We place reception robots in hotels, clinics and office lobbies, and our own technicians keep them running.
We need 1,000 a year of a round two-wheeled robot with a skirted body, two swinging arms and a touch-screen head that turns and nods. It greets visitors and leads them through the building.

1. Finds its own way in a mapped, dry building at 1.2 m/s on the level. Takes ramps up to 5 degrees and door sills up to 8 mm.
2. With its arms hanging, fits a 520 mm circle and a height of 1,350 mm. Two people can carry it: 22 kg at most.
3. Runs 10 hours on a charge from a 24 V battery, at a mean draw of 36 W. Recharges within 3 hours, by cable or on our docks, which have an infrared beacon and two sprung contacts, 36 mm apart, that meet the robot 22 mm above the floor.
4. Has a screen of 12 inches or more, centred 1.0 to 1.2 m above the floor. The head turns 50 degrees each way and nods 15 up and 10 down.
5. The arms only gesture. They rise forward at least 100 degrees from hanging, have a light at the hand, and push with no more than 15 N there.
6. Stays standing when a visitor presses the screen with 15 N, or takes a hand and pulls it sideways with 30 N.
7. Moving joints must not trap fingers.
8. A stop button halts it within 0.6 m from whatever speed it is doing, ramps included.
9. Never drives off a stair edge, and stops when any part of its base touches something.
10. One technician changes a battery or a drive wheel on site with hand tools in 30 minutes.
11. The maker builds small service machines. Tools for shaped parts should open in a straight line wherever possible, and assembly is by hand.

The designer's answer:

**Standing up on a small base**

The brief asks for a tall, light machine that strangers touch, so I start with tipping. I plan for 19.4 kg, which weighs 190 N. A 15 N press at 1.08 m gives 16 N m. A 30 N sideways pull on a hanging hand, at 575 mm, gives 17 N m. Both want a wide footing and low weight, so battery, driver and wheels go into a round base of 457 mm.

Two wheels and one rear castor would be simplest. The wheels stand near the middle so that the robot turns on the spot, which leaves the centre of mass only about 12 mm behind the axle. That holds back 2 N m, while braking at 1.5 m/s² with the mass some 360 mm up makes 10 N m. It would fall on its face. I need castors at both ends, four in all.

Six rigid contacts on a real floor leave a drive wheel hanging. Sprung wheels cure that, but each newton in a spring is taken off the castors that keep the robot upright. Instead, each drive wheel shares a rocker with the front castor on its side. The hinge lies 44 mm above the floor, and 5 degrees of swing each way gives about 11 mm between wheel and castor. The rear castors are fixed to the base plate.

The rockers are 4 mm mild steel, laser-cut and bent. Each turns on a 10 mm pin in dry plastic bushes. A rubber buffer and the shoulder of a post end its travel.

**Driving and stopping**

On a 5 degree ramp the weight pulls back with 17 N, or 0.58 N m a wheel at 70 mm radius. Gearmotors would reach inward into the space of the power board. I take 5.5 inch hub motors, rated 3 N m. Each axle sits by two flats in a fork that opens downward, so a wheel drops out once one nut is slack and its plug is parted.

For the stop button, the driver brakes on the windings with 1 N m a wheel. That is 29 N, 1.5 m/s² and 0.49 m from 1.2 m/s. Down a 5 degree ramp only 12 N is left, so the robot keeps to 0.7 m/s there and stops in 0.40 m. Two relays in series cut wheel and servo power, and the computers stay on.

The lidar looks out of a slot round the front of the base and sees about 230 degrees. Raising it above the head would give a full circle but miss low furniture. Two sonars cover the rear, and an infrared receiver there finds the dock. Five drop sensors hang under the rim, a depth camera watches the floor ahead, and a pressure-sensitive edge runs round the base.

**A mast that carries the load, and shells that do not**

A load-bearing shell would have to come off for every repair. I use two 20 x 20 slotted aluminium uprights from the base plate to a 4 mm bent bridge at the shoulders. The base plate (3 mm) and the deck (2 mm) hold the uprights at two levels, 105 mm apart. The screen press then becomes a pair of forces of about 15 × 1,019 / 105 = 146 N, or 73 N an upright. On the 3 mm angle's M4 hole that is 73 / (3 × 4) = 6 N/mm², and 5052-H32 yields at about 190.

At 1,000 a year the aluminium sheet parts are laser-cut from 5052 and need no form tools. The shells are moulded ABS, 3 mm thick on the large ones and 2.5 mm on panels and head. Thermoforming would need cheaper tools, but could not give the bosses, lips and rebates that close the seams. The body splits at its sides, so bosses and draft all run fore and aft and the tools open straight. Only the neck sleeve needs a slide.

**Shoulders that give way**

An arm straight on a servo's horn is the short answer, but the hand pull puts 30 × 0.25 = 7.5 N m across the servo's output. So each arm has its own 12 mm hollow shaft in two bearings 78.5 mm apart, which see 96 N each. Their housing stands 28 mm out of the chest as a plain 46 mm barrel, because an arm close to the chest would leave only 2 or 3 mm at the shoulder and draw a finger in. The servo sits 45 mm below and drives through 18:18 gears, an acetal pinion on an aluminium gear. The light's lead runs through the shaft.

An arm of about 0.36 kg needs roughly 0.6 N m when level, against about 1.5 N m that the servo's rated 1.6 N m leaves after the gears. I limit the current to 2 N m. A dowel in an arc slot stops the arm 5 degrees beyond its range of 30 back and 120 forward.

**A head on cables**

The head turns 60 degrees each way, so slip rings are not needed: five cables pass through the 18 mm bore of the pan shaft. A moulded 36-tooth wheel doubles the pan servo's torque. Two bent legs carry the tilt axis, and the tilt servo drives it directly. The neck sleeve has a shield curved about that axis, and the chin runs round it at a gap that hardly changes as the head nods: about 1 mm in the middle, but some 7 mm near the shield's sides.

**Building and repairing**

The base goes together from the plate upward: rockers, electronics, wheels, deck, uprights, castors and base shell. The bridge is built on the bench with both arms and lowered on as one unit. Neck, head, front shells and rear shells follow, and the battery goes in last from below. In-line plugs part the leads of head, speaker, stop button and motors. A hatch in the back reaches the body board.

**Against the brief**

1. Finding its way: to be tested. Speed: met, as 100 W at 3 N m is 33 rad/s, or 2.3 m/s. Ramp: met, as it takes 0.58 N m of the rated 3 N m, and a grip of about 0.3 on the 60 N or so that the drive wheels carry uphill. Sills: I estimate 10 mm forward, to be tested. Astern I expect only 5 mm, so that is missed, and routes must cross sills forward. Can the buyer accept that?
2. Met with the arms hanging: 482 mm across, 1,200 mm high, 19.4 kg. The hands reach some 12 mm past the base on each side, so the robot plans its way for their width.
3. The pack holds 25.2 V × 15 Ah = 378 Wh, or 10.5 hours at 36 W. Computers, screen and sensors take about 26 W, which leaves 10 W for motion and losses. The draw is to be tested, and an ageing pack has little reserve: at 80% of its capacity it lasts 8.4 hours. Even a new one leaves only 378 / 10 − 36 = 1.8 W for the brakes and sensors added under 8 and 9. So the pack needs larger cells, and its charging time a new sum. Charging at 7 A takes 2.1 hours plus the taper, to be tested. The contacts match the dock's, 36 mm apart and 22 mm above the floor.
4. Met: 13.3 inches centred at 1.08 m; 60 degrees each way, 20 up and 15 down.
5. Rise and light: met, with 120 degrees forward and a light ring in each hand. Push: not shown yet. Torque limit and arm weight together give about 13 N at the top of the hand. This rests on the current limit; the servo can stall at 4.9 N m. The push must be measured, and the limit lowered if it passes 15 N.
6. Screen press: met, as tipping back takes about 190 × 0.137 = 26 N m, and with the head turned the press's 16 N m meets about 19 N m to the side. Hand pull: too close to call with the arm hanging, 17 against an estimated 19 N m, as the rocker yields before the wheel's full width counts. It is missed once the arm is raised past some 40 degrees; fully raised, the hand is at 950 mm and the pull reaches 28 N m. A firm shove at the head tips the robot too, and that stays open. Wheels and castors must move outward within the 520 mm circle, perhaps with low ballast: the raised hand asks for over 28 / 190 = 0.15 m of footing to each side. A long push on the screen's top edge makes 2.8 N m, above the tilt servo's 1.6 N m rating, so the head may give way to its stop.
7. Neck: missed, as 7 mm lets a child's finger in. Nodding 15 degrees down also brings the chin within about 13 mm of the collar, and closer with the head turned. The chin must follow the shield within 4 mm, and so must the notch in the head beside the back of the neck, which leaves about as much. A flatter shield would touch the collar as the head turns, so head and neck have to be reshaped together, with 25 mm kept between chin and collar, then tested with a child's finger probe. Arms: met by calculation. The gap between arm and chest narrows from about 54 mm at the hand to 28 mm at the shoulder. Near the shoulder it closes by 2 mm or so as the arm rises, and 28 − 2 = 26 mm is above 25 mm, the least gap for a finger in ISO 13854.
8. By calculation 0.49 m at worst; to be tested, as braking on the windings fades near standstill and the robot may creep on a ramp. The limit of 0.7 m/s down a ramp also holds if the changes bring it to 22 kg: it then stops there in 0.55 m, where 0.8 m/s would take 0.72 m. There is no parking brake: with the main switch off the robot rolls free, so it must be parked on the level. Each wheel needs a spring-applied brake above 0.66 N m, to hold 22 kg on the ramp. It must close only near standstill, or when the computers lose power too, as at speed it would add to the windings and pitch the robot forward.
9. To be tested. The drop sensors lead the castors by only some 36 mm, so at full speed the depth camera must see the edge first. A second floor sensor, independent of it, must look more than 0.6 m ahead, the longest stop the brief allows. The safety edge covers only the band from 25 to 58 mm above the floor, so a touch higher on the base is missed. It detects contact but cannot absorb a stop of 0.49 m, so the navigation computer slows the robot to 0.2 m/s within 0.3 m of anything that the lidar or the depth camera has seen ahead, as a shoe reaches some 0.2 m in front of the shin that the lidar sees. From there it stops in 20 mm on the level. The edge is only 5 mm thick, so the robot still pushes what it touches over the rest. The base shell must ride on contact switches, to feel touches higher up, and shell and edge must yield by more than the stop.
10. To be timed. The battery hangs on four screws and a wheel on one nut, but the wheel's plug is reached through the battery's window, so the battery comes out first. Laid on its back, the robot would rest on its stop button, so a padded stand belongs to each technician's kit.
11. Met, with one slide among the moulding tools; assembly is by screws, clips, adhesive tape, heat-set inserts and hand presses.

**Next**

The model that follows has none of the changes that are still called for above.

1. Draw and test those under 3 and 6 to 9, and measure the push under 5; all this holds up its release.
2. Recalculate weight, stop, running time and charging time with them.
3. Settle the sills with the buyer before wheels and castors are redrawn; release waits for this too.

design.py (build123d, millimetres) builds the pieces and their assembly, and ends with product, the parts list, where each made piece names the folder of its shop programs. Its other words: bodies: what moves as one, the first standing still; joins: how the copies of a body hold; joints: a tree, each at 0 in the pose drawn; stops: copies that meet at the end of a range; couples: gears, screws, belts and cables; rolls: how it runs on the floor; cables: drawn only; order: each copy with the way it comes from, and how far; show: about six seconds of the product at work; along: threaded on before the wire is fixed; yearly: how many are made in a year; spec: the ratings, loads, sizes and flows of such a product; drives: what moves each axis; tools: tool points with their payload. Part 1 of 5:

FILE: design.py
"""Reception robot: a round two-wheeled base, a skirted torso, two swinging arms and a pan-and-tilt head with a touch screen."""
import math
from bisect import bisect
from functools import cache
from itertools import accumulate

from build123d import *


# ---------------------------------------------------------------- axes
WHEEL_R, TRACK, TYRE_W = 70, 304, 42
AXLE_Y = -15
PIVOT_Y, PIVOT_Z, SWING = -70, 44, 5  # hinge of each wheel carrier and its degrees each way, which are 11 mm between its wheel and its castor
SHOULDER_Z, ARM_BACK, ARM_FORWARD = 825, 30, 120
PAN_RANGE = 60
TILT_Z, TILT_UP, TILT_DOWN = 980, 20, 15

# ---------------------------------------------------------------- mouldings
WALL, PANEL = 3, 2.5  # large shells; panels, arms and head
SEAM = 0.4  # gap between two mouldings
DRAFT = 1.5
RECESS = 3.4  # seat of a panel, below the skin
BOSS_D, PILOT_D, SCREW_HOLE, WELL_D, WELL_FLOOR = 7, 2.8, 4, 8.5, 2.5  # for 3.5 thread-forming screws
BOSS_DRAFT, PILOT_DEEP = 1, 13
SLIM_BOSS_D, SLIM_PILOT_D, SLIM_HOLE, SLIM_WELL_D, SLIM_DRAFT = 5, 2, 2.9, 6.5, 0.55  # for 2.5 screws, behind the gloss of panels and arms
RELIEF_W, RELIEF_FLOOR, RELIEF_SLOPE = 1.5, 0.75, 30  # behind a gloss face, the wall is thinned so far round a boss to this share, in a dish
LIP = 3  # how far a lip reaches across a seam
# depths under the skin, from and to
BODY_LIP, BODY_REBATE, SHOULDER_TONGUE, HEAD_LIP, HEAD_REBATE = (1.6, 2.85), (1.45, 3.4), (3.6, 5.6), (1.4, 2.4), 1.25

# ---------------------------------------------------------------- base
BAND_R, BAND_Z, PLATE_Z = 228.5, 25, 58
SLOT_Z, SKIRT_Z = 197, 219
BAND_IN_R, BAND_SCREW_R, BAND_SCREW_ANGLES, BAND_DRAFT = 210, 215, (35, 90, 145), 0.9
BUMPER_T, BUMPER_LEAD_ANGLE, BUMPER_LEAD_Z = 5, 32, 31  # the band's black face is a safety edge, whose lead passes through a notch
RIM_R = 203  # on this circle the drop sensors hang, and the safety edges' leads rise through the base plate
DROP_ANGLES = {"right": 130, "front": 180, "left": -130, "rear right": 15, "rear left": -15}  # from astern
DROP_SENSOR, DROP_PITCH, DROP_THREAD, DROP_SOCKET = (28, 10, 14), 20, 7, (9, 5, 7)
BUSHING_HOLE, BUSHING_BORE = 11, 8
LIDAR_Y, LIDAR_D = -120, 50
SLOT_POSTS = ((125, 30), (-125, 30), (0, 150))
TRUNK_OPENING = (0, 60, 140, 150)  # in base shell and slot cover: x, y, width, length
SLOT_BACK = -22  # the wall behind the lidar
BASE_PROFILE = ((227, PLATE_Z + SEAM), (225, 100), (219.5, 150), (209, SLOT_Z), (202, SKIRT_Z))  # radius, z

# ---------------------------------------------------------------- skirt and torso
# z, half width, half depth, fullness of the section (2 is an ellipse)
BODY = ((210, 204.5, 204.5, 2), (247, 192, 192, 2), (296, 171, 170, 2), (344, 146, 143, 2), (393, 127, 122, 2.1), (442, 117.5, 109, 2.2), (485, 116, 105, 2.3),
        (552, 120, 106, 2.4), (630, 127.5, 108, 2.5), (708, 139, 110, 2.5), (786, 153, 109, 2.5), (825, 159.5, 104, 2.5), (848, 160.5, 98, 2.5),
        (875, 153.5, 87, 2.4), (898, 137, 73, 2.3), (916.5, 111, 60, 2.2), (925.5, 81, 50, 2.1), (931, 53, 41, 2), (935, 34, 34, 2))
WAIST_Z, WAIST_LAP = 530, 8  # joint of the rear shells
LIP_TOP, TONGUE_ZS = 797, (866, 927)  # the lips end under the shoulders, and a tongue runs over them
NECK_HOLE_R, SHOULDER_HOLE_R = 40.5, 24.5
# seams seen from the side: y, z
BAND_EDGE = ((-145, 372), (-124, 387), (-110.5, 397), (-84, 416), (-61.5, 436), (-44.5, 455), (-30, 475), (-16.5, 494), (0, 519), (22, 554))
APRON_EDGE = ((-120, 452), (-105.5, 472), (-94.5, 494), (-87, 514), (-76, 552), (-67, 591), (-59.5, 630), (-51.5, 689), (-46.5, 747), (-45, 786), (-42, 823), (-32, 846), (-15, 856), (8, 861))
LAP = (-12, 24)  # how far the skirt reaches under the band: y, z
# seams seen from the front, right half from the bottom up: x, z
CHEST_EDGE = ((0, 681), (39, 687), (70, 709), (92, 747), (106, 786), (117, 825), (128, 866), (138, 900), (155, 960))
COLLAR_EDGE = ((0, 841), (28, 847), (46, 866), (55.5, 886), (61.5, 906), (67, 926), (74, 960))
EDGE_Y = -60  # where these two outlines have their true size
WINDOW_Z, WINDOW_W, WINDOW_H, WINDOW_Y, WINDOW_T = 623.5, 19, 85, -106, 2
SPEAKER_Z, GRILLE_RINGS, GRILLE_PITCH, GRILLE_HOLE = 768, 5, 7, 2
SPEAKER_Y, SPEAKER_HOLES, SPEAKER_BORE = -92, 53, 59
CAMERA_Y, CAMERA_PITCH = -92, 116  # depth camera's ears
# fixings: x, z, each also at -x
LAP_SCREWS = ((30, 412), (78, 437))
APRON_SCREWS = ((30, 526), (62, 640), (118, 775))
CHEST_SCREWS = ((45, 712), (85, 850))
COLLAR_SCREWS = ((26, 864),)
PANEL_BOSS = 13  # from the skin to the tip of a panel's boss
BRACKET_X, BRACKET_Y, BRACKET_PITCH, BRACKET_ZS = 66, 72, 44, (WAIST_Z, 722)
TAB_X, TAB_Y, TAB_Z = 60, 168, 233
REAR_TAB_X, REAR_TAB_Y = 100, 150  # out of the way of the driver for the front screws
TOP_SCREWS = ((100, 897),)  # they join the rear torso to the front one
HATCH_Z, HATCH_W, HATCH_H, HATCH_R, HATCH_LEDGE, HATCH_SCREWS = 630, 104, 150, 14, 16, (41, 64)
STOP_Z, STOP_Y, STOP_SEAT_D, STOP_HOLE = 815, -100, 50, 22.3
PORT_Z, PORT_Y, PORT_W, PORT_H, PORT_X = 290, -162, 74, 34, 18  # main switch and charge socket
SWITCH_HOLE, SOCKET_HOLE = 20.2, 16.2
SENSOR_Z, SENSOR_Y, SENSOR_W, SENSOR_H, SONAR_X = 250, -174, 104, 28, 34  # two sonars and the dock's receiver look astern
SONAR_D, RECEIVER_D, SENSOR_THREAD, SENSOR_DEEP = 18, 12, 12, 24  # M18 and M12 barrels

# ---------------------------------------------------------------- arms
ARM_X = 204  # the seam between the two shells; so far out, 25 and more stays open between arm and torso, and no finger is trapped
# z from the shoulder, half width, outer depth, inner depth
ARM = ((-318, 7, 5, 4), (-312, 18, 14, 11), (-298, 30, 24, 19), (-274, 40, 33, 25), (-237, 44, 37, 27), (-189, 42, 36, 27), (-140, 38, 34, 25),
       (-91, 36, 30, 22), (-42, 37, 26, 18.5), (0, 38, 21.5, 15.5), (20, 33.5, 18.5, 15.3), (31, 25, 15, 14), (37.5, 15, 9, 9), (40, 7, 4, 4))
ARM_FULL = (2.3, 2.8)  # outer and inner shell
ARM_SCREWS, ARM_BOSS = (-40, -110, -175, -305), 11
RING_Z, RING_A, RING_B, RING_W = -250, 30, 45, 4.5
RING_BRIDGE = 4  # holds the shell inside the light ring
GUIDE_Y, GUIDE_T, GUIDE_PAD, GUIDE_PITCH = -16, 2, 3, 48
ARM_FLANGE_D, ARM_FLANGE_X, ARM_FLANGE_T, ARM_PCD, ARM_CLAMP_D = 46, 188.5, 5, 24, 36
ARM_RIB_X, ARM_RIB_ZS, ARM_RIB_Y, ARM_RIB_T = 20, (18, -165), 10, 1.6  # they reach across the seam

# ---------------------------------------------------------------- head
FACE = ((180.5, 0), (179, 27), (173, 60), (160, 85), (140, 102.5), (110, 114), (60, 118.5), (0, 120))  # a quarter of the outline: x, z
FACE_Z, FACE_T = 1079.5, 2
SCREEN_Z, SCREEN_W, SCREEN_H, SCREEN_R = 1080, 296, 168, 15
HEAD_Z, HEAD_A, HEAD_B = 1077, 183, 123.5
HEAD_SEAM_Y, BEZEL_DEPTH = -52, 12
# behind the seam: distance, half width, half height
HEAD_BACK = ((-1, HEAD_A, HEAD_B), (28, 181, 122), (55, 175, 118.5), (76, 163, 110), (92, 142, 96), (103, 110, 74), (109, 68, 46), (111, 30, 20))
HEAD_SCREWS = ((105, 103), (163, 0), (105, -103))  # x, z from the head's middle
HEAD_BOSS_Y = 7  # tips of the bezel's bosses, behind the seam
NECK_NOTCH_W, NECK_NOTCH_Z, NECK_NOTCH_R = 78, 984, 28
HEAD_LIP_GAP = 130  # the lip leaves the neck and the gate free
LENS_Z, LENS_D = 1180, 7
MIC_XS, MIC_Y, MIC_HOLE, MIC_ROOF = (-52.5, -17.5, 17.5, 52.5), -36, 2, 1195.6
DISPLAY_W, DISPLAY_H, DISPLAY_T, DISPLAY_HOLES = 304, 178, 11.5, (240, 130)  # 13.3 inch open-frame module
PLATE_BOSS = (163, 42)  # x, z of the bosses for the display plate
LENS_PITCH = 52
NECK_D, NECK_TAPER, NECK_FOOT = 82, 4, 895.5
NECK_TOP, NECK_LIP, NECK_LUG = 968, (12, 26, 996), (40, 26)  # the lip at the back: from y, to y, top
SHIELD_R, SHIELD_CROWN, SHIELD_HALF, SHIELD_TOP = 56.5, 6.5, 35.5, 972

HEAVY, THICK, MEDIUM, THIN = 4, 3, 2, 1.5  # sheet; the inner radius of each bend is one thickness
CLEAR = {3: 3.4, 4: 4.5, 5: 5.5}  # screw holes
WASHER = {3: (3.2, 7, 0.5), 4: (4.3, 9, 0.8), 5: (5.3, 10, 1), 12: (13, 24, 2.5)}  # ISO 7089: bore, outside, thickness
CLINCH_HOLE, STANDOFF_HOLE, CLIP_HOLE = 5.4, 4.2, 5  # M4 self-clinching nut, M3 self-clinching standoff, clip of an in-line plug
PLATE_R, PLATE_TOP = 222, PLATE_Z + THICK
DECK_R, DECK_Z = 196, 165
DECK_TOP = DECK_Z + MEDIUM
COVER_R, TAB_W = 195, 20
CASTOR_X, CASTOR_Y, CASTOR_R, CASTOR_W, CASTOR_TRAIL, CASTOR_HOLES, CASTOR_PLATE = 96, 147, 20, 38, 13, 28, 38
POST_D, POST_THREAD, DECK_POST_XY = 10, 14, ((102, -104), (130, 130))
# On each side the wheel and the front castor share a rocker, so both stay on the floor whatever the other side does, and no spring takes weight off the castors.
# With a grip of 0.7 it climbs a sill of 10 forward and 5 astern. The castors stay down to 18 N on the screen (24 N overturn it), 19 N m sideways, and 1.8 m/s2 of braking.
CARRIER_X, CHEEK_LOW, CHEEK_TOP = 125, 68, 86  # the cheek's outer face, and its edges where it passes over the base plate
FORK_W, FORK_LOW, TAIL_W, TAIL_TOP = 36, 52, 30, 96
BUSH_D, BUSH_L, BUSH_FLANGE_D, BUSH_FLANGE = 12, 7, 18, 1
PIVOT_D, PIVOT_L, PIVOT_BORE, PIVOT_PLAY = 10, 50, 10.02, 0.3  # pin ISO 2338, h8
PIVOT_BLOCK, PIVOT_PITCH, PIVOT_TAPPED = (35, 32, 25), 22, 12
STIRRUP_W, STIRRUP_L, STIRRUP_LOW, STIRRUP_TOP = PIVOT_BLOCK[0] + 2 * (BUSH_FLANGE + PIVOT_PLAY), 40, 25, 54  # the first: inside
PIVOT_X, FLANGE_END = CARRIER_X - HEAVY - STIRRUP_W / 2, CASTOR_X - CASTOR_PLATE / 2  # the middle of the stirrup, and the end of the castor's flange
GUIDE_X, GUIDE_ARM, GUIDE_HEAD_D, GUIDE_SLOT = 99, 95, 16, (11, 21)  # the stops stand so far behind the hinge
AXLE_D, AXLE_FLATS, AXLE_L = 12, 10, 23
BUFFER_BORE, BUFFER_D = 9.5, 18
# where the tail's top meets the post's shoulder, and its underside the buffer on each side of the slot
BUMP_Z, DROOP_Z = (PIVOT_Z + (z - PIVOT_Z + (GUIDE_ARM + d / 2) * math.sin(math.radians(turn))) / math.cos(math.radians(turn))
                   for z, d, turn in ((TAIL_TOP, GUIDE_HEAD_D, SWING), (TAIL_TOP - HEAVY, math.sqrt(BUFFER_D ** 2 - GUIDE_SLOT[0] ** 2), -SWING)))
BATTERY, BATTERY_Y, BATTERY_ROOM = (135, 116, 72), 80, 2  # 7S6P of 18650 cells
STRAP_W, STRAP_X, TRAY_HOLES, FOAM_T, FOAM_SQUEEZE = 40, 84, (160, 70), 6, 0.3
DRIVER, DRIVER_Y, DRIVER_HOLES = (150, 97, 31), -150, (141, 70)
COMPUTER, COMPUTER_Y, COMPUTER_HOLES = (120, 85, 28), 72, (100, 65)
LIDAR, LIDAR_HOLES = (56, 56, 51), 43
DOCK_Y, DOCK_Z, DOCK_SIZE, DOCK_SCREWS = 174, BAND_Z, (60, 46), 78
CONTACT_Y, CONTACT_PITCH, CONTACT_FLAT, CONTACT_NECK = 185, 36, 3.2, PANEL + 0.1  # the nut clamps on the neck, and never on the plastic
LUG_W, LUG_T, LUG_L, LUG_TUBE, SPRING_WASHER = 8.5, 1.7, 20, 4.8, (5.6, 9.2, 1.2)  # ring terminal 4 mm2 M5, and DIN 127 B
BOARD_T, BOARD_CORNER, MIC_CORNER, LIGHT_CORNER = 1.6, 3, 2, 16
POWER_BOARD, POWER_BOARD_Y, POWER_HOLES, POWER_MIDDLE, POWER_LIFT = (180, 80), -57, (170, 70), (2, -17), 7  # a fifth post bears the push on the plugs

# ---------------------------------------------------------------- frame
UPRIGHT, UPRIGHT_X, UPRIGHT_CORE, UPRIGHT_THREAD = 20, 40, 4.2, 16  # 20 x 20 profile, slot 5
UPRIGHT_SLOT = ((2.6, 10), (2.6, 8.2), (5.6, 8.2), (5.6, 6.6), (2.7, 3.7))  # one side of a slot
SLOT_LIP = UPRIGHT / 2 - UPRIGHT_SLOT[1][1]
DECK_CUT_OUT = UPRIGHT + 1
LOCATOR_D, LOCATOR_L, LOCATOR_DOWN = 4, 24, 16  # spring pins through the uprights set the heights of the shell brackets
GROMMET_HOLE, GROMMET_BORE, GROMMET_D, GROMMET_LIP, GROMMETS = 35, 28, 42, 2.2, ((0, 0), (40, -58), (-40, -58))
TIE_W, TIE_T, TIE_SPAN, TIE_BUNDLE = 4.8, 1.3, 16, 5.4
PLUG_L, PLUG_PITCH, MOTOR_PLUG_XY, CLIP_BARB = 36, 22, (84, -6), 0.5  # in-line plugs, on the chest brackets and under the deck
PLUG_W = {"Stop plug": 11, "Head plug": 10, "Network plug": 17, "Speaker plug": 8, "Motor plug": 13}
RJ45 = (11.9, 14, 8.3)  # mouth of an 8P8C jack, IEC 60603-7: wide, deep, high; a booted plug stands 21 out of it
ANGLE_W, ANGLE_LEG, ANGLE_HOLE = 18, 29, 20
BRACKET_H, BRACKET_LEG_X = 60, 52
BRIDGE_Z, BRIDGE_X, BRIDGE_HALF, BRIDGE_LOW = 872, 108, 50, 758  # its outer faces
BODY_BOARD, BODY_BOARD_Z, BODY_HOLES, BODY_LIFT = (96, 128), 626, (2 * UPRIGHT_X, 116), 10
STANDOFF_THREAD = 6  # stud and tapped depth of the hexagon standoffs
DEPTH_CAMERA, DEPTH_CAMERA_BACK, DEPTH_CAMERA_HOLES = (25, 25, 90), -72.5, 45
SPEAKER_W, SPEAKER_FLANGE, SPEAKER_DEEP, SPEAKER_LEAD = 66, 3, 33, 24

# ---------------------------------------------------------------- drives
SERVO_CASE, SERVO_AXIS, SERVO_UP, SERVO_DOWN, SERVO_EARS, SERVO_EAR_T, SERVO_HOLES = (40.4, 20), 10.1, 7.5, 29.2, 54.5, 2.5, (49.5, 10)  # standard case
HORN_D, HORN_T, HORN_Z, HORN_PCD = 24, 6, 14.5, 18  # from the ears' upper face
MODULE, PINION_TEETH, PAN_TEETH, GEAR_W, GEAR_WEB, GEAR_RIM, BACKLASH = 2.5, 18, 36, 8, 3, 3, 0.2
GEAR_FAR = HORN_Z + GEAR_WEB  # the gears' far face, from the face that carries the servo
SHOULDER_CENTRES, PAN_CENTRES = MODULE * PINION_TEETH, MODULE * (PINION_TEETH + PAN_TEETH) / 2
OVERRUN, TILT_OVERRUN = 5, 3  # the hard stops lie so many degrees past the range
PIN_D, PIN_L, PIN_FIT, STOP_SLOT, STOP_RIB = 5, 16, 0.02, 6, 4  # hardened dowel, its interference, and what it meets at shoulder and pan
SHOULDER_BEARING, PAN_BEARING, TILT_BEARING = (12, 14.9, 15.4, 21, 5), (25, 28.8, 29.3, 37, 7), (8, 10.6, 11, 16, 5)  # 6801, 6805, F688: diameters of both rings, width
PRESS = 0.01  # the seats of the outer rings are M7
# Turned pieces are steps of (diameter, from z, to z). Shoulder: z runs outward from the bridge's cheek.
SHAFT_D, SHAFT_FLAT, SHOULDER_PIN_R, SHOULDER_PCD, SHOULDER_NOSE, SHOULDER_ACCESS = SHOULDER_BEARING[0], 5, 18.5, 35, 79.5, 6.2
FLANGE_FROM = ARM_FLANGE_X - BRIDGE_X
FLANGE_TO = FLANGE_FROM + ARM_FLANGE_T
SHOULDER_HOUSING, SHOULDER_WAIST = ((24.9, -HEAVY, 0), (ARM_FLANGE_D, 0, SHOULDER_NOSE)), (27, 6, 42.5)  # the waist ends inside the torso, and the nose fills its opening
SHOULDER_SEAT_D, PAN_SEAT_D, TILT_SEAT_D = (bearing[3] - PRESS for bearing in (SHOULDER_BEARING, PAN_BEARING, TILT_BEARING))
SHOULDER_SEATS = ((SHOULDER_SEAT_D, -HEAVY, 5 - HEAVY), (18.5, 5 - HEAVY, SHOULDER_NOSE - 5), (SHOULDER_SEAT_D, SHOULDER_NOSE - 5, SHOULDER_NOSE))
HUB_END, GEAR_HUB_D, END_PLAY = -GEAR_FAR - 8, 22, 0.2
SET_SCREW, SET_SCREW_Z = (4, 6), (HUB_END - GEAR_FAR) / 2
SHOULDER_GEAR = ((GEAR_HUB_D, HUB_END, -GEAR_FAR), (MODULE * (PINION_TEETH + 2), -GEAR_FAR, GEAR_W - GEAR_FAR), (GEAR_HUB_D, GEAR_W - GEAR_FAR, -HEAVY - END_PLAY - 1),
                 (SHOULDER_BEARING[1] - 0.1, -HEAVY - END_PLAY - 1, -HEAVY - END_PLAY))  # its nose bears on the inner ring only
GEAR_BORE, GEAR_FLAT, GEAR_LEAD_IN = SHAFT_D + 0.02, SHAFT_FLAT + 0.02, 12.6
SHOULDER_SHAFT = ((SHAFT_D, HUB_END - 3.5, SHOULDER_NOSE), (14.5, SHOULDER_NOSE, FLANGE_FROM), (ARM_FLANGE_D, FLANGE_FROM, FLANGE_TO), (SHAFT_D, FLANGE_TO, FLANGE_TO + WALL + MEDIUM))
SHOULDER_BORE, SHOULDER_GROOVE = 6, (11.5, HUB_END - 1.1, HUB_END)
SLOT_HALF = (ARM_BACK + ARM_FORWARD) / 2 + OVERRUN - math.degrees((STOP_SLOT - PIN_D) / 2 / SHOULDER_PIN_R)
# Pan: z runs up from the top of the bridge.
PAN_GEAR_TOP, PAN_PCD, PAN_GEAR_PCD, PAN_FOOT, PAN_TOP = GEAR_FAR - HEAVY, 55, 39, -34, 5
PAN_HOUSING = ((44.9, PAN_FOOT, 0), (64, 0, PAN_TOP))
PAN_SEATS = ((PAN_SEAT_D, PAN_FOOT, PAN_FOOT + 7), (33, PAN_FOOT + 7, PAN_TOP - 7), (PAN_SEAT_D, PAN_TOP - 7, PAN_TOP))
PAN_SHAFT = ((25, PAN_FOOT - 4.5, PAN_TOP), (28, PAN_TOP, PAN_GEAR_TOP), (50, PAN_GEAR_TOP, PAN_GEAR_TOP + 7))
PAN_BORE, PAN_GROOVE = 18, (23.9, PAN_FOOT - 1.3, PAN_FOOT)
YOKE_Z, YOKE_X, YOKE_W, YOKE_SCREW, YOKE_OVER = BRIDGE_Z + PAN_SHAFT[-1][2], 26, 34, (10.5, 16.5), 16  # the last: its top, above the axle
# Tilt: z runs along the axle, toward +x.
CRADLE_X, CRADLE_H, CRADLE_BACK, CRADLE_SCREWS = 41, 26, 20, ((20, 1020), (20, 1046))
CRADLE_WEB_Z = 992  # the web stays above the chin shield
TILT_D, TILT_FLAT, TILT_FLANGE, TILT_STANDOFF = TILT_BEARING[0], 3, 1.1, 25
TILT_SERVO_X = CRADLE_X + TILT_STANDOFF
TILT_SEAT = CRADLE_X - THICK - TILT_FLANGE  # the bearings' inner faces
TILT_OUT = TILT_SEAT + TILT_BEARING[4]
TILT_AXLE = ((TILT_D, 3.5 - TILT_SEAT, TILT_OUT), (10.4, TILT_OUT, TILT_SERVO_X - HORN_Z - 3), (HORN_D, TILT_SERVO_X - HORN_Z - 3, TILT_SERVO_X - HORN_Z))
TILT_BUSH = ((10.4, -TILT_OUT - 2, -TILT_OUT), (TILT_D, -TILT_OUT, 3 - TILT_SEAT))
TILT_THREAD, TILT_HUB_BORE, SPIGOT_D, TILT_HUB_D, TILT_HUB_PCD, TILT_HUB_FLANGE = 12, 8.1, 10.5, 26, 19.4, 8
TILT_HUB = ((SPIGOT_D, -TILT_SEAT, THICK - YOKE_X), (TILT_HUB_D, THICK - YOKE_X, YOKE_X - THICK), (SPIGOT_D, YOKE_X - THICK, TILT_SEAT))
TILT_HUB_WAIST = (14, THICK + TILT_HUB_FLANGE - YOKE_X, YOKE_X - THICK - TILT_HUB_FLANGE)
TILT_SET_SCREW_ZS = [side * (YOKE_X - THICK - TILT_HUB_FLANGE / 2) for side in (1, -1)]
STOP_BAR_D, STOP_BAR_R, STOP_BAR_THREAD = 8, 18, 8  # the bar lies so far in front of the axle
STOP_BAR = ((STOP_BAR_D, THICK - CRADLE_X, CRADLE_X - THICK),)
GUIDE_POST = ((POST_D, PLATE_TOP, round(BUMP_Z, 1)), (GUIDE_HEAD_D, round(BUMP_Z, 1), DECK_Z))
DECK_POST, SLOT_POST = ((POST_D, PLATE_TOP, DECK_Z),), ((POST_D, DECK_TOP, SKIRT_Z - WALL),)
DOCK_CONTACT, CONTACT_RELIEF = ((16, -3, 0), (8, 0, CONTACT_NECK), (5, CONTACT_NECK, 14)), (3.8, CONTACT_NECK, CONTACT_NECK + 2)

# ---------------------------------------------------------------- inside head and arms
DISPLAY_BACK = HEAD_SEAM_Y - BEZEL_DEPTH + PANEL + DISPLAY_T
MAIN_BOARD, MAIN_BOARD_Z, MAIN_HOLES, MAIN_LIFT = (146, 100), 1115, (136, 90), 6
MIC_BOARD, MIC_SHELF_Z, MIC_HOLES, MIC_LIFT = (124, 20), 1182, 70, 8
BOOT_D, BOOT_TOP_D, BOOT_H, BOOT_POCKET = 10, 7, 4.8, (4, 5, 1.3)  # the roof squeezes it by a sixth
TOUCH_SOCKET = (98, -18)
LENS_BOSS = 6.5
LENS_BOARD_Y = HEAD_SEAM_Y - BEZEL_DEPTH + PANEL + LENS_BOSS
LIGHT_BOARD, LIGHT_BOARD_UP, LIGHT_HOLE = (52, 100), 11, 2.7  # its middle lies so far above the ring's
# where the plugs stand on the boards: x, y
POWER_PLUGS = {"battery": (-77, 22), "drive": (-77, -22), "charge": (-18, 34), "dock": (0, 34), "stop": (18, 34), "gauge": (33, 34), "head": (48, 34), "computer": (66, 34),
               "trunk": (-24, -33), "halt": (-6, -34), "switch": (-8, -8), "front edge": (14, -35), "rear edge": (85, 23),
               "right drop": (52, -35), "front drop": (63.5, -35), "left drop": (75, -35), "rear right drop": (85, -1), "rear left drop": (85, 11)}
XT60_PITCH, XT30_PITCH = 7.2, 5
BODY_PLUGS = {"trunk": (-41, -36), "bus": (-24, 6), "pan": (-14, 56), "tilt": (14, 56),
              "left shoulder": (-40, 40), "right shoulder": (40, 40), "left light": (-40, 18), "right light": (40, 18)}
MIC_PLUG, LIGHT_PLUG = (0, 6.4), (12, 42.5)
# sockets of the bought units, in their own frames
BATTERY_SOCKET, GAUGE_SOCKET, BATTERY_FUSE = ((x, -46, BATTERY[2] + 8) for x in (-45.5, -24, 30))
DRIVER_SOCKETS, DRIVER_TERMINAL = (-42, 0, 42), (45.5, 24)  # the last: y and top
COMPUTER_SOCKETS, COMPUTER_SOCKET_Z, LIDAR_SOCKET_Z = (-18, 0, 18), 12, 10
SERVO_SOCKET, DEPTH_CAMERA_SOCKET = (SERVO_AXIS - SERVO_CASE[0], 0, 6 - SERVO_DOWN), (DEPTH_CAMERA[0] / 2, 32, 12)
STOP_THREAD, STOP_TERMINAL, SOCKET_THREAD = 13, (5, 19, -39), 11.5
MAIN_SOCKETS, MAIN_HEADERS, LENS_SOCKET = (-45, -22, 0, 22, 45), (-52, 0, 30), 12


# ================================================================ forms of the skin
# Every shell is modelled with its outside toward -y and its seam at y = 0, as "outside" less "room".
def blend(rows, count):
    """Rows at even steps, on curves that pass through the given ones and never overshoot them."""
    steps = [math.hypot(b[0] - a[0], max(abs(b[1] - a[1]), abs(b[2] - a[2]))) for a, b in zip(rows, rows[1:])]
    rates = [[(v - u) / h for u, v in zip(a, b)] for a, b, h in zip(rows, rows[1:], steps)]
    slopes = [rates[0], *([2 * p * q / (p + q) if p * q > 0 else 0 for p, q in zip(a, b)] for a, b in zip(rates, rates[1:])), rates[-1]]
    ends, out = [0, *accumulate(steps)], []
    for i in range(count):
        s = i * ends[-1] / (count - 1)
        k = min(bisect(ends, s), len(steps)) - 1
        t, h = (s - ends[k]) / steps[k], steps[k]
        out.append([(1 + 2 * t) * (1 - t) ** 2 * a + t * (1 - t) ** 2 * h * p + t * t * (3 - 2 * t) * b + t * t * (t - 1) * h * q
                    for a, b, p, q in zip(rows[k], rows[k + 1], slopes[k], slopes[k + 1])])
    return out


@cache
def sunk(rows, depth, count=44):
    """The blended rows moved in by depth, square to the skin; each ends with the cosine of its side's slope."""
    rows, out = blend(rows, count), []
    for k, row in enumerate(rows):
        before, after = rows[max(k - 1, 0)], rows[min(k + 1, count - 1)]
        leans = [math.atan2(before[i] - after[i], after[0] - before[0]) for i in (1, 2)]
        rise = sum(map(math.sin, leans)) / 2
        sizes = [row[i] - depth * (1 - rise * math.sin(a)) / math.cos(a) for i, a in zip((1, 2), leans)]
        out.append((row[0] - depth * rise, *sizes, *row[3:], math.cos(leans[0])))
    return out


def half_section(z, half, deep, full, upright):
    """Half a rounded outline at height z. It starts 1 behind the seam and leans in from there by the draft."""
    lean = min(math.tan(math.radians(DRAFT)) / max(upright, 0.2) * deep, 0.4 * half)
    turns = [k * math.pi / 400 for k in range(401)]
    rise = [math.sin(t) ** (2 / full) if 0 < k < 400 else 0 for k, t in enumerate(turns)]
    fine = [Vector((half - lean * r) * math.copysign(abs(math.cos(t)) ** (2 / full), math.cos(t)), 1 - (deep + 1) * r, z) for t, r in zip(turns, rise)]
    run = [0, *accumulate((b - a).length for a, b in zip(fine, fine[1:]))]
    spots = [(bisect(run, s := run[-1] * k / 12) - 1, s) for k in range(1, 12)]
    points = [fine[0], *(fine[i] + (fine[i + 1] - fine[i]) * ((s - run[i]) / (run[i + 1] - run[i])) for i, s in spots), fine[-1]]
    ways = [Vector(-lean, way * deep, 0).normalized() * (run[-1] / 12) for way in (-1, 1)]
    return Wire([Edge.make_spline(points, ways, parameters=list(range(13)), scale=False), Edge.make_line(fine[-1], fine[0])])


@cache
def skin(rows, depth=0):
    """One half of a lofted body, depth under its skin."""
    return Solid.make_loft([half_section(*row) for row in sunk(rows, depth)])


def skin_y(rows, x, z, depth=0):
    """Where that half's surface lies at x, z."""
    rows = sunk(rows, depth)
    k = bisect([row[0] for row in rows], z)
    t = (z - rows[k - 1][0]) / (rows[k][0] - rows[k - 1][0])
    half, deep, full = (a + (b - a) * t for a, b in zip(rows[k - 1][1:4], rows[k][1:4]))
    return -deep * (1 - (abs(x) / (half - deep * math.tan(math.radians(DRAFT)))) ** full) ** (1 / full)


def head_outline(y, a, b, z=0):
    """The outline of the face, stretched to half sizes a and b."""
    quarter = [(x * a / FACE[0][0], h * b / FACE[-1][1]) for x, h in FACE]
    upper = quarter + [(-x, h) for x, h in quarter[-2::-1]]
    ring = upper + [(x, -h) for x, h in upper[-2:0:-1]]
    steps = [0, *accumulate(math.dist(p, q) for p, q in zip(FACE, FACE[1:]))]
    steps += [2 * steps[-1] - s for s in steps[-2::-1]]
    steps += [2 * steps[-1] - s for s in steps[-2::-1]]
    return Wire([Edge.make_spline([Vector(x, y, z + h) for x, h in ring], periodic=True, parameters=steps)])


@cache
def head_skin(depth=0):
    return Solid.make_loft([head_outline(-row[0], row[1], row[2]) for row in sunk(HEAD_BACK, depth, 18)])


def slab(x0, x1, y0, y1, z0, z1):
    return Solid.make_box(x1 - x0, y1 - y0, z1 - z0, Plane(origin=(x0, y0, z0)))


def behind(y=-SEAM / 2):
    """All that lies behind a seam."""
    return slab(-400, 400, y, 300, -500, 1400)


def grown(points, by):
    """Points of a curve moved to its right by so much."""
    ways = [Vector(*points[min(k + 1, len(points) - 1)]) - Vector(*points[max(k - 1, 0)]) for k in range(len(points))]
    return [(u + by * way.Y / way.length, v - by * way.X / way.length) for (u, v), way in zip(points, ways)]


def before(edge, grow=0, shift=(0, 0)):
    """All that lies in front of and above a seam that is seen from the side."""
    line = [Vector(-300, y + shift[0], z + shift[1]) for y, z in grown(edge, grow)]
    corners = [line[-1], Vector(-300, line[-1].Y, 1100), Vector(-300, -300, 1100), Vector(-300, -300, line[0].Z - 10), line[0]]
    return Solid.extrude(Face(Wire([Edge.make_spline(line), *(Edge.make_line(a, b) for a, b in zip(corners, corners[1:]))])), (600, 0, 0))


def within(edge, grow=0):
    """All that lies inside a U-shaped seam that is seen from the front; it opens forward by the draft."""
    whole, wires = [(-x, z) for x, z in edge[:0:-1]] + list(edge), []
    steps = [0, *accumulate(math.dist(a, b) for a, b in zip(whole, whole[1:]))]
    for y in (-170, 10):
        line = [Vector(x, y, z) for x, z in grown(whole, grow + (EDGE_Y - y) * math.tan(math.radians(DRAFT)))]
        wires.append(Wire([Edge.make_spline(line, parameters=steps), Edge.make_line(line[-1], line[0])]))
    return Solid.make_loft(wires, ruled=True)


def peg(x, z, y0, y1, d, draft=BOSS_DRAFT):
    """A cone along y, d across at y0, that widens toward y1 by the draft."""
    plane = Plane(origin=(x, y0, z), z_dir=(0, math.copysign(1, y1 - y0), 0))
    flare = abs(y1 - y0) * math.tan(math.radians(draft))
    return Solid.make_cone(d / 2, d / 2 + flare, abs(y1 - y0), plane) if draft else Solid.make_cylinder(d / 2, abs(y1 - y0), plane)


def pad(x, z, y0, y1, w, h, r, draft=DRAFT):
    """A rounded rectangle along y, w by h at y0, that widens toward y1 by the draft."""
    faces = []
    for y in (y0, y1):
        flare = abs(y - y0) * math.tan(math.radians(draft))
        flat = Face.make_rect(w + 2 * flare, h + 2 * flare, Plane(origin=(x, y, z), x_dir=(1, 0, 0), z_dir=(0, -1, 0)))
        faces.append(flat.fillet_2d(r + flare, flat.vertices()))
    return Solid.make_loft([face.outer_wire() for face in faces], ruled=True)


def boss(x, z, tip, root, d=BOSS_D, pilot=PILOT_D, deep=math.inf):
    """A screw boss from its tip to the wall's inside at root, with its pilot hole; it is taken out of a room."""
    return peg(x, z, tip, root - 12, d) - peg(x, z, tip + 1, max(root, tip - deep), pilot + 0.1, -0.6)


def gloss_bosses(rows, wall, spots, d=SLIM_BOSS_D, pilot=SLIM_PILOT_D):
    """Bosses at x, z, tip behind a face that shows, in the room that is being built. The wall is thinned round and under each, so that it does not sink."""
    relief = d / 2 + RELIEF_W
    for x, z, tip in spots:
        root, out = min(skin(rows, wall).find_intersection_points(Axis((x, tip, z), (0, -1, 0))), key=lambda hit: hit[0].Y)
        floor = Plane(origin=root + (0, (1 - RELIEF_FLOOR) * wall / out.Y, 0), z_dir=-out)
        add(Solid.make_cone(relief, relief + wall / math.tan(math.radians(RELIEF_SLOPE)), wall, floor))
        add(peg(x, z, tip, root.Y - 7, d, SLIM_DRAFT) - peg(x, z, tip + 1, root.Y - 8, pilot + 0.1, -SLIM_DRAFT), mode=Mode.SUBTRACT)


def well(x, z, floor, top, d=WELL_D, hole=SCREW_HOLE):
    """The bore of a screw well, with the hole in its floor; it is taken out of an outside."""
    return peg(x, z, floor, top - 12, d) + peg(x, z, floor - 1, floor + WELL_FLOOR + 1, hole, 0)


def well_wall(x, z, floor, top, d=WELL_D):
    """The wall and floor round that bore; it is taken out of a room."""
    return peg(x, z, floor + WELL_FLOOR, top - 12, d + 4)


def pairs(spots):
    return [(side * x, *rest) for x, *rest in spots for side in (1, -1)]


def panel_tip(x, z):
    """The tip of a panel's boss."""
    return round(skin_y(BODY, x, z)) + PANEL_BOSS


def lap_tip(x, z):
    return panel_tip(x, z) + 1


def shell(outside, room, back):
    with BuildPart() as piece:
        add(outside)
        add(back, mode=Mode.SUBTRACT)
        add(room, mode=Mode.SUBTRACT)
    return piece.part


def seam_strip(depths, y0, y1, z0, z1):
    """A strip along the body's side seams, between two depths under the skin."""
    outer, inner = (Face(skin(BODY, depth).faces().sort_by(Axis.Y)[-1].outer_wire()) for depth in depths)
    strip = Solid.extrude((outer - inner).faces()[0].translate((0, y0 - 1, 0)), (0, y1 - y0, 0))
    return (strip & slab(-300, 300, -9, 9, z0, z1)).solids()


def body_lips(z0, z1):
    """On a rear shell; they lie in the rebates of the front ones."""
    return seam_strip(BODY_LIP, -0.6, LIP - SEAM / 2, z0, z1)


def body_rebates(z0, z1):
    return seam_strip(BODY_REBATE, -LIP - SEAM / 2, 0.5, z0, z1)


def body_openings():
    """The holes for neck and shoulders, half in the front and half in the rear."""
    return [Solid.make_cylinder(NECK_HOLE_R, 60, Plane.XY.offset(900)), Solid.make_cylinder(SHOULDER_HOLE_R, 360, Plane(origin=(-180, 0, SHOULDER_Z), z_dir=(1, 0, 0)))]


# ================================================================ skirt and torso
@cache
def skirt_front_form():
    lap = [(x, z, lap_tip(x, z), skin_y(BODY, x, z)) for x, z in pairs(LAP_SCREWS)]
    with BuildPart() as outside:
        add(skin(BODY) & slab(-300, 300, -300, 9, SKIRT_Z + SEAM, 600))
        add(before(BAND_EDGE, SEAM) - skin(BODY, RECESS + 0.3), mode=Mode.SUBTRACT)  # lap under the band
        add(before(BAND_EDGE, shift=LAP), mode=Mode.SUBTRACT)
        add([well(*spot) for spot in lap], mode=Mode.SUBTRACT)
    with BuildPart() as room:
        add(skin(BODY, WALL) & slab(-300, 300, -300, 9, 0, 610))
        add(before(BAND_EDGE, SEAM + WALL) - skin(BODY, RECESS + WALL), mode=Mode.SUBTRACT)
        add([well_wall(*spot) for spot in lap], mode=Mode.SUBTRACT)
        gloss_bosses(BODY, WALL, pairs([(TAB_X, TAB_Z, -TAB_Y)]), BOSS_D, PILOT_D)
        add(body_rebates(SKIRT_Z - 1, WAIST_Z))
    return outside.part, room.part, behind()


def make_skirt_front():
    return shell(*skirt_front_form())


def front_bracket_screws():
    return pairs([(BRACKET_X, z) for z in BRACKET_ZS])


def speaker_screws():
    return pairs([(SPEAKER_HOLES / 2, SPEAKER_Z + up * SPEAKER_HOLES / 2) for up in (1, -1)])


def camera_screws():
    return [(0, WINDOW_Z + up * CAMERA_PITCH / 2) for up in (1, -1)]


@cache
def torso_front_form():
    """Seen as the U-shaped band; apron, chest panel and collar lie in its recess."""
    inner = RECESS + WALL
    seats = [(x, z, panel_tip(x, z), skin_y(BODY, x, z)) for x, z in pairs(APRON_SCREWS + CHEST_SCREWS + COLLAR_SCREWS)]
    tongues = seam_strip(SHOULDER_TONGUE, -0.6, LIP - SEAM / 2, *TONGUE_ZS)
    with BuildPart() as outside:
        add(skin(BODY) & slab(-300, 300, -300, 9, 370, 1000))
        add(before(APRON_EDGE, SEAM) - skin(BODY, RECESS), mode=Mode.SUBTRACT)
        add(pad(0, WINDOW_Z, WINDOW_Y, -100, WINDOW_W - 1, WINDOW_H - 1, WINDOW_W / 2 - 1))  # seat of the belly window
        add(pad(0, WINDOW_Z, -90, -120, WINDOW_W - 8, WINDOW_H - 8, 5), mode=Mode.SUBTRACT)
        add(peg(0, SPEAKER_Z, SPEAKER_Y + 1, -120, SPEAKER_BORE), mode=Mode.SUBTRACT)
        add([well(*spot, SLIM_WELL_D, SLIM_HOLE) for spot in seats], mode=Mode.SUBTRACT)
        add([peg(x, z, -BRACKET_Y - PILOT_DEEP - 2, -120, SCREW_HOLE) for x, z in front_bracket_screws()[2:]], mode=Mode.SUBTRACT)  # cores the long bosses from the front
        add([peg(x, z, -PILOT_DEEP - 2, -120, SCREW_HOLE) for x, z in pairs(TOP_SCREWS)], mode=Mode.SUBTRACT)
        add(tongues)
    with BuildPart() as room:
        add(skin(BODY, WALL) & slab(-300, 300, -300, 9, 360, 1000))
        add(before(APRON_EDGE, SEAM + WALL) - skin(BODY, inner), mode=Mode.SUBTRACT)
        add(body_openings())
        add([well_wall(*spot, SLIM_WELL_D) for spot in seats], mode=Mode.SUBTRACT)
        add(peg(0, SPEAKER_Z, SPEAKER_Y, -120, SPEAKER_BORE + 4), mode=Mode.SUBTRACT)  # duct of the speaker
        add([boss(x, z, SPEAKER_Y, skin_y(BODY, x, z, inner)) for x, z in speaker_screws()], mode=Mode.SUBTRACT)
        add([boss(x, z, CAMERA_Y, skin_y(BODY, x, z, inner)) for x, z in camera_screws()], mode=Mode.SUBTRACT)
        add([boss(x, z, -BRACKET_Y, skin_y(BODY, x, z, inner), deep=PILOT_DEEP) for x, z in front_bracket_screws()], mode=Mode.SUBTRACT)
        gloss_bosses(BODY, WALL, [(x, z, lap_tip(x, z)) for x, z in pairs(LAP_SCREWS)], BOSS_D, PILOT_D)
        add([boss(x, z, -SEAM / 2, skin_y(BODY, x, z, inner), deep=PILOT_DEEP) for x, z in pairs(TOP_SCREWS)], mode=Mode.SUBTRACT)
        add(body_rebates(WAIST_Z - 30, LIP_TOP + 1))
    return outside.part, room.part, slab(-290, 290, -290, 200, 300, 1050) - (before(BAND_EDGE) - behind()) - tongues


def make_torso_front():
    return shell(*torso_front_form())


def panel_room(screws, z0):
    with BuildPart() as room:
        add(skin(BODY, PANEL) & slab(-300, 300, -300, 9, z0, 1000))
        gloss_bosses(BODY, PANEL, [(x, z, panel_tip(x, z)) for x, z in pairs(screws)])
    return room.part


def round_panel(outline):
    """The body beside a panel's outline, and all behind the seam."""
    return skin(BODY, -1) - outline + behind()


@cache
def apron_form():
    with BuildPart() as outside:
        add(skin(BODY) & slab(-300, 300, -300, 9, 450, 1000))
        add(within(CHEST_EDGE, SEAM), mode=Mode.SUBTRACT)
        add(pad(0, WINDOW_Z, -100, -120, WINDOW_W + SEAM, WINDOW_H + SEAM, WINDOW_W / 2), mode=Mode.SUBTRACT)
    return outside.part, panel_room(APRON_SCREWS, 440), slab(-290, 290, -290, 200, 400, 1050) - (before(APRON_EDGE) - behind())


def make_apron():
    return shell(*apron_form())


def grille():
    return [(ring * GRILLE_PITCH * math.cos(a), SPEAKER_Z + ring * GRILLE_PITCH * math.sin(a))
            for ring in range(GRILLE_RINGS) for a in (2 * math.pi * k / max(6 * ring, 1) for k in range(max(6 * ring, 1)))]


@cache
def chest_panel_form():
    with BuildPart() as outside:
        add(skin(BODY) & slab(-300, 300, -300, 9, 660, 1000))
        add(within(COLLAR_EDGE, SEAM), mode=Mode.SUBTRACT)
        add([peg(x, z, -100, -115, GRILLE_HOLE) for x, z in grille()], mode=Mode.SUBTRACT)
    return outside.part, panel_room(CHEST_SCREWS, 650), round_panel(within(CHEST_EDGE))


def make_chest_panel():
    return shell(*chest_panel_form())


@cache
def collar_form():
    outside = skin(BODY) & slab(-100, 100, -300, 9, 820, 1000)
    return outside, panel_room(COLLAR_SCREWS, 810) + body_openings()[0], round_panel(within(COLLAR_EDGE))


def make_collar():
    return shell(*collar_form())


def make_belly_window():
    with BuildPart() as window:
        with BuildSketch():
            SlotOverall(WINDOW_H, WINDOW_W, rotation=90)
        extrude(amount=WINDOW_T)
    return window.part


def rear_wells(spots):
    return [(x, z, -y - WELL_FLOOR, skin_y(BODY, x, z)) for x, z, y in pairs(spots)]


SKIRT_REAR_SCREWS = ((REAR_TAB_X, TAB_Z, REAR_TAB_Y), (BRACKET_X, BRACKET_ZS[0] - BRACKET_PITCH / 2, BRACKET_Y))
TORSO_REAR_SCREWS = tuple((BRACKET_X, z + BRACKET_PITCH / 2, BRACKET_Y) for z in BRACKET_ZS)


@cache
def skirt_rear_form():
    wells, lips = rear_wells(SKIRT_REAR_SCREWS), body_lips(SKIRT_Z + 2, WAIST_Z - 4)
    bays = ((PORT_Z, PORT_Y, PORT_W, PORT_H), (SENSOR_Z, SENSOR_Y, SENSOR_W, SENSOR_H))
    with BuildPart() as outside:
        add(skin(BODY) & slab(-300, 300, -300, 9, SKIRT_Z + SEAM, WAIST_Z + WAIST_LAP))
        add(slab(-300, 300, -300, 9, WAIST_Z - SEAM / 2, 600) - skin(BODY, RECESS), mode=Mode.SUBTRACT)  # lap under the torso
        add([well(*spot, hole=4.5) for spot in wells], mode=Mode.SUBTRACT)
        add([pad(0, z, y, -210, w, h, 12) for z, y, w, h in bays], mode=Mode.SUBTRACT)
        add([peg(x, PORT_Z, PORT_Y - 1, PORT_Y + WALL + 1, d, 0) for x, d in ((PORT_X, SWITCH_HOLE), (-PORT_X, SOCKET_HOLE))], mode=Mode.SUBTRACT)
        add([peg(x, SENSOR_Z, SENSOR_Y - 1, SENSOR_Y + WALL + 1, d + 0.2, 0) for x, d in ((SONAR_X, SONAR_D), (0, RECEIVER_D), (-SONAR_X, SONAR_D))], mode=Mode.SUBTRACT)
        add(lips)
    with BuildPart() as room:
        add(skin(BODY, WALL) & slab(-300, 300, -300, 9, 0, WAIST_Z + 2 * WAIST_LAP))
        add(pad(0, WAIST_Z - WALL + 20, 9, -130, 300, 40, 1, 0.6) - skin(BODY, RECESS + WALL), mode=Mode.SUBTRACT)
        add([well_wall(*spot) for spot in wells], mode=Mode.SUBTRACT)
        add([pad(0, z, y + PANEL, -210, w + 2 * PANEL, h + 2 * PANEL, 12 + PANEL) for z, y, w, h in bays], mode=Mode.SUBTRACT)
    return outside.part, room.part, behind() - lips


def make_skirt_rear():
    return shell(*skirt_rear_form())


def hatch_screws():
    return pairs([(HATCH_SCREWS[0], HATCH_Z + up * HATCH_SCREWS[1]) for up in (1, -1)])

def hatch_floor(x, z):
    """The floor of a screw well in the hatch."""
    return round(skin_y(BODY, x, z)) + 5


def hatch_outline(grow):
    return pad(0, HATCH_Z, -85, -135, HATCH_W + 2 * grow, HATCH_H + 2 * grow, max(HATCH_R + grow, 4))


@cache
def torso_rear_form():
    wells, lips = rear_wells(TORSO_REAR_SCREWS), body_lips(WAIST_Z + 1, LIP_TOP)
    tops = rear_wells([(x, z, -SEAM / 2) for x, z in TOP_SCREWS])  # their floors reach across the seam
    seats = [(x, z, hatch_floor(x, z) + WELL_FLOOR) for x, z in hatch_screws()]
    with BuildPart() as outside:
        add(skin(BODY) & slab(-300, 300, -300, 9, WAIST_Z + SEAM / 2, 1000))
        add(hatch_outline(SEAM) - skin(BODY, RECESS), mode=Mode.SUBTRACT)
        add(pad(0, HATCH_Z, -85, -135, HATCH_W - 2 * HATCH_LEDGE, HATCH_H - 2 * HATCH_LEDGE, HATCH_R), mode=Mode.SUBTRACT)
        add([peg(x, z, y, y - 15, WELL_D + 4.6) + peg(x, z, y - 1, y + 7.5, 4, 0) for x, z, y in seats], mode=Mode.SUBTRACT)  # for M3 inserts
        add([well(*spot, hole=4.5) for spot in wells], mode=Mode.SUBTRACT)
        add(peg(0, STOP_Z, STOP_Y, -125, STOP_SEAT_D, 5) + peg(0, STOP_Z, STOP_Y - 1, STOP_Y + WALL + 1, STOP_HOLE, 0), mode=Mode.SUBTRACT)
        add([well(*spot) for spot in tops], mode=Mode.SUBTRACT)
        add(lips)
    with BuildPart() as room:
        add(skin(BODY, WALL) & slab(-300, 300, -300, 9, WAIST_Z - 10, 1000))
        add(hatch_outline(SEAM + WALL) - skin(BODY, RECESS + WALL), mode=Mode.SUBTRACT)
        add(body_openings())
        add([peg(x, z, y + 7, y - 15, 8) + peg(x, z, y + 2.5, y - 15, WELL_D + 8.6) for x, z, y in seats], mode=Mode.SUBTRACT)
        add([well_wall(*spot) for spot in wells + tops], mode=Mode.SUBTRACT)
        add(peg(0, STOP_Z, STOP_Y + WALL, -125, STOP_SEAT_D + 2 * WALL, 5), mode=Mode.SUBTRACT)
    return outside.part, room.part, behind() - lips - [peg(x, z, SEAM / 2, -1, WELL_D + 2, 0) for x, z in pairs(TOP_SCREWS)]


def make_torso_rear():
    return shell(*torso_rear_form())


@cache
def hatch_form():
    wells = [(x, z, hatch_floor(x, z), skin_y(BODY, x, z)) for x, z in hatch_screws()]
    with BuildPart() as outside:
        add(skin(BODY) & slab(-70, 70, -300, -70, HATCH_Z - HATCH_H / 2 - 10, HATCH_Z + HATCH_H / 2 + 10))
        add([well(*spot, hole=3.4) for spot in wells], mode=Mode.SUBTRACT)
        add([pad(0, HATCH_Z + 9 * k, -95, -115, 50, 3, 1.2) for k in range(-4, 5)], mode=Mode.SUBTRACT)  # vents
    with BuildPart() as room:
        add(skin(BODY, PANEL) & slab(-80, 80, -300, -60, HATCH_Z - HATCH_H / 2 - 15, HATCH_Z + HATCH_H / 2 + 15))
        add([well_wall(*spot) for spot in wells], mode=Mode.SUBTRACT)
    return outside.part, room.part, round_panel(hatch_outline(0))


def make_hatch():
    return shell(*hatch_form())


# ================================================================ arms
ARM_OUTER = tuple((z, half, outer, ARM_FULL[0]) for z, half, outer, inner in ARM)
ARM_INNER = tuple((z, half, inner, ARM_FULL[1]) for z, half, outer, inner in ARM)
ARM_SEAT_Y = ARM_FLANGE_X + ARM_FLANGE_T - ARM_X


def light_ring(grow):
    """The two arcs of the light on the hand, drafted toward the outside."""
    def oval(extra, taper):
        ends = [(GUIDE_Y, extra), (GUIDE_Y - 26, extra + taper)]
        return Solid.make_loft([Wire.make_ellipse(RING_B + e, RING_A + e, Plane(origin=(0, y, RING_Z), x_dir=(0, 0, 1), z_dir=(0, -1, 0))) for y, e in ends], ruled=True)
    taper = 26 * math.tan(math.radians(0.75))
    bridge = pad(0, RING_Z, GUIDE_Y + 1, GUIDE_Y - 27, RING_BRIDGE - 2 * grow, 3 * RING_B, 0.5, 0.75)
    return oval(RING_W / 2 + grow, -taper) - oval(-RING_W / 2 - grow, taper) - bridge


def guide_screws():
    return [(0, RING_Z + up * GUIDE_PITCH / 2) for up in (1, -1)]


def arm_tip(z):
    """The tip of a boss in the outer shell; the inner shell's well reaches across the seam to it."""
    return min(round(skin_y(ARM_OUTER, 0, z, PANEL)) + ARM_BOSS, -1)


@cache
def arm_outer_form():
    with BuildPart() as room:
        add(skin(ARM_OUTER, PANEL))
        gloss_bosses(ARM_OUTER, PANEL, [(x, z, arm_tip(z)) for x, z in [(0, z) for z in ARM_SCREWS] + guide_screws()])
        add(light_ring(0.25) & skin(ARM_OUTER, -1))
    return skin(ARM_OUTER), room.part, behind()


def make_arm_outer_shell():
    return shell(*arm_outer_form())


def arm_flange_screws():
    return [(ARM_PCD / 2 * math.cos(a), ARM_PCD / 2 * math.sin(a)) for a in (k * math.pi / 2 for k in range(4))]


@cache
def arm_inner_form():
    wells = [(0, z, -arm_tip(z) - WELL_FLOOR, skin_y(ARM_INNER, 0, z)) for z in ARM_SCREWS]
    middle, length = sum(ARM_RIB_ZS) / 2, ARM_RIB_ZS[0] - ARM_RIB_ZS[1]
    with BuildPart() as outside:
        add(skin(ARM_INNER))
        add([pad(x, middle, -2, ARM_RIB_Y + 1, ARM_RIB_T + 2, length + 2, 1, 0) for x in (ARM_RIB_X, -ARM_RIB_X)])
        add([peg(0, z, -2, 1 - arm_tip(z), WELL_D + 6, 0) for z in ARM_SCREWS])
        add([well(*spot, hole=SLIM_HOLE) for spot in wells], mode=Mode.SUBTRACT)
        add(peg(0, 0, ARM_SEAT_Y, -25, ARM_FLANGE_D + 1), mode=Mode.SUBTRACT)  # seat of the shaft's flange
        add([peg(x, z, ARM_SEAT_Y - 1, ARM_SEAT_Y + WALL + 1, d, 0) for x, z, d in [(0, 0, SHAFT_D + 0.3), *((x, z, 3.4) for x, z in arm_flange_screws())]], mode=Mode.SUBTRACT)
    with BuildPart() as room:
        add(skin(ARM_INNER, PANEL))
        add(behind())
        add([well_wall(*spot) for spot in wells], mode=Mode.SUBTRACT)
        add(peg(0, 0, ARM_SEAT_Y + WALL, -25, ARM_FLANGE_D + 2 * PANEL), mode=Mode.SUBTRACT)
        add([pad(x, middle, ARM_RIB_Y, -30, ARM_RIB_T, length, 0.5, 0.55) for x in (ARM_RIB_X, -ARM_RIB_X)], mode=Mode.SUBTRACT)
    return outside.part, room.part, behind(25)


def make_arm_inner_shell():
    return shell(*arm_inner_form())


def make_light_guide():
    with BuildPart() as guide:
        add(light_ring(0) & skin(ARM_OUTER))
        with BuildSketch(Plane.XZ.offset(-GUIDE_Y)):
            with Locations((0, RING_Z)):
                Ellipse(RING_A + RING_W / 2 + 0.5, RING_B + RING_W / 2 + 0.5)
        extrude(amount=-GUIDE_T)
        for x, z in guide_screws():  # one spacer carries the board, the other reaches to the shell's boss
            for end in (GUIDE_Y + GUIDE_T + GUIDE_PAD, arm_tip(z)):
                add(peg(x, z, end, GUIDE_Y, 6))
                add(peg(x, z, GUIDE_Y, end, SLIM_HOLE, SLIM_DRAFT), mode=Mode.SUBTRACT)
    return guide.part


# ================================================================ base, neck and head mouldings
def upright_pad(x, y, z0, z1, w, h, r, draft=DRAFT):
    """A rounded rectangle along z, w by h at z0, that widens toward z1 by the draft."""
    return pad(x, -y, z0, z1, w, h, r, draft).rotate(Axis.X, 90)


def upright_peg(x, y, z0, z1, d, draft=BOSS_DRAFT):
    return peg(x, -y, z0, z1, d, draft).rotate(Axis.X, 90)


def turned_form(profile, depth, z0, z1):
    """A solid of revolution whose side is a curve through (radius, z), depth under its skin, from z0 to z1."""
    with BuildPart() as form:
        with BuildSketch(Plane.XZ):
            with BuildLine():
                side = Spline(grown(profile, -depth))
                Polyline(side @ 1, ((side @ 1).X, z1 + 9), (0, z1 + 9), (0, z0 - 9), ((side @ 0).X, z0 - 9), side @ 0)
            make_face()
        revolve(axis=Axis.Z)
        add(slab(-300, 300, -300, 300, z0, z1), mode=Mode.INTERSECT)
    return form.part


def slot_notch(depth):
    """The lidar's slot, depth larger all round."""
    with BuildPart() as notch:
        with BuildSketch(Plane.YZ):
            Polygon((-300, SLOT_Z - depth), (SLOT_BACK + depth, SLOT_Z - depth), (SLOT_BACK + depth + 2, SLOT_Z + 40 - depth), (-300, SLOT_Z + 40 - depth), align=None)
        extrude(amount=300, both=True)
    return notch.part


@cache
def base_shell_form():
    foot = BASE_PROFILE[0][1]
    with BuildPart() as outside:
        add(turned_form(BASE_PROFILE, 0, foot, SKIRT_Z))
        add(slot_notch(0), mode=Mode.SUBTRACT)
        fillet(outside.edges().filter_by_position(Axis.Z, SLOT_Z - 0.1, SLOT_Z + 0.1).sort_by(Axis.Y)[0], 2)
        add(upright_peg(0, LIDAR_Y, SLOT_Z - WALL - 1, SLOT_Z + 1, LIDAR_D + 4, DRAFT), mode=Mode.SUBTRACT)
        add(upright_pad(*TRUNK_OPENING[:2], SKIRT_Z - WALL - 1, SKIRT_Z + 1, *TRUNK_OPENING[2:], 10), mode=Mode.SUBTRACT)
        add([upright_peg(x, y, SKIRT_Z - WALL - 1, SKIRT_Z + 1, 5.5, 0) for x, y in SLOT_POSTS], mode=Mode.SUBTRACT)
    with BuildPart() as room:
        add(turned_form(BASE_PROFILE, WALL, foot - 1, SKIRT_Z - WALL))
        add(slot_notch(WALL), mode=Mode.SUBTRACT)
    return outside.part, room.part, slab(-300, 300, -300, 300, 0, foot)


def make_base_shell():
    return shell(*base_shell_form())


def polar(r, angles):
    return [(r * math.cos(math.radians(a)), r * math.sin(math.radians(a))) for a in angles]


def band_cone(depth, z0=PLATE_Z, z1=BAND_Z):
    """The band's drafted face, depth under the safety edge's skin."""
    return upright_peg(0, 0, z0, z1, 2 * (BAND_R - depth) - 1, BAND_DRAFT)
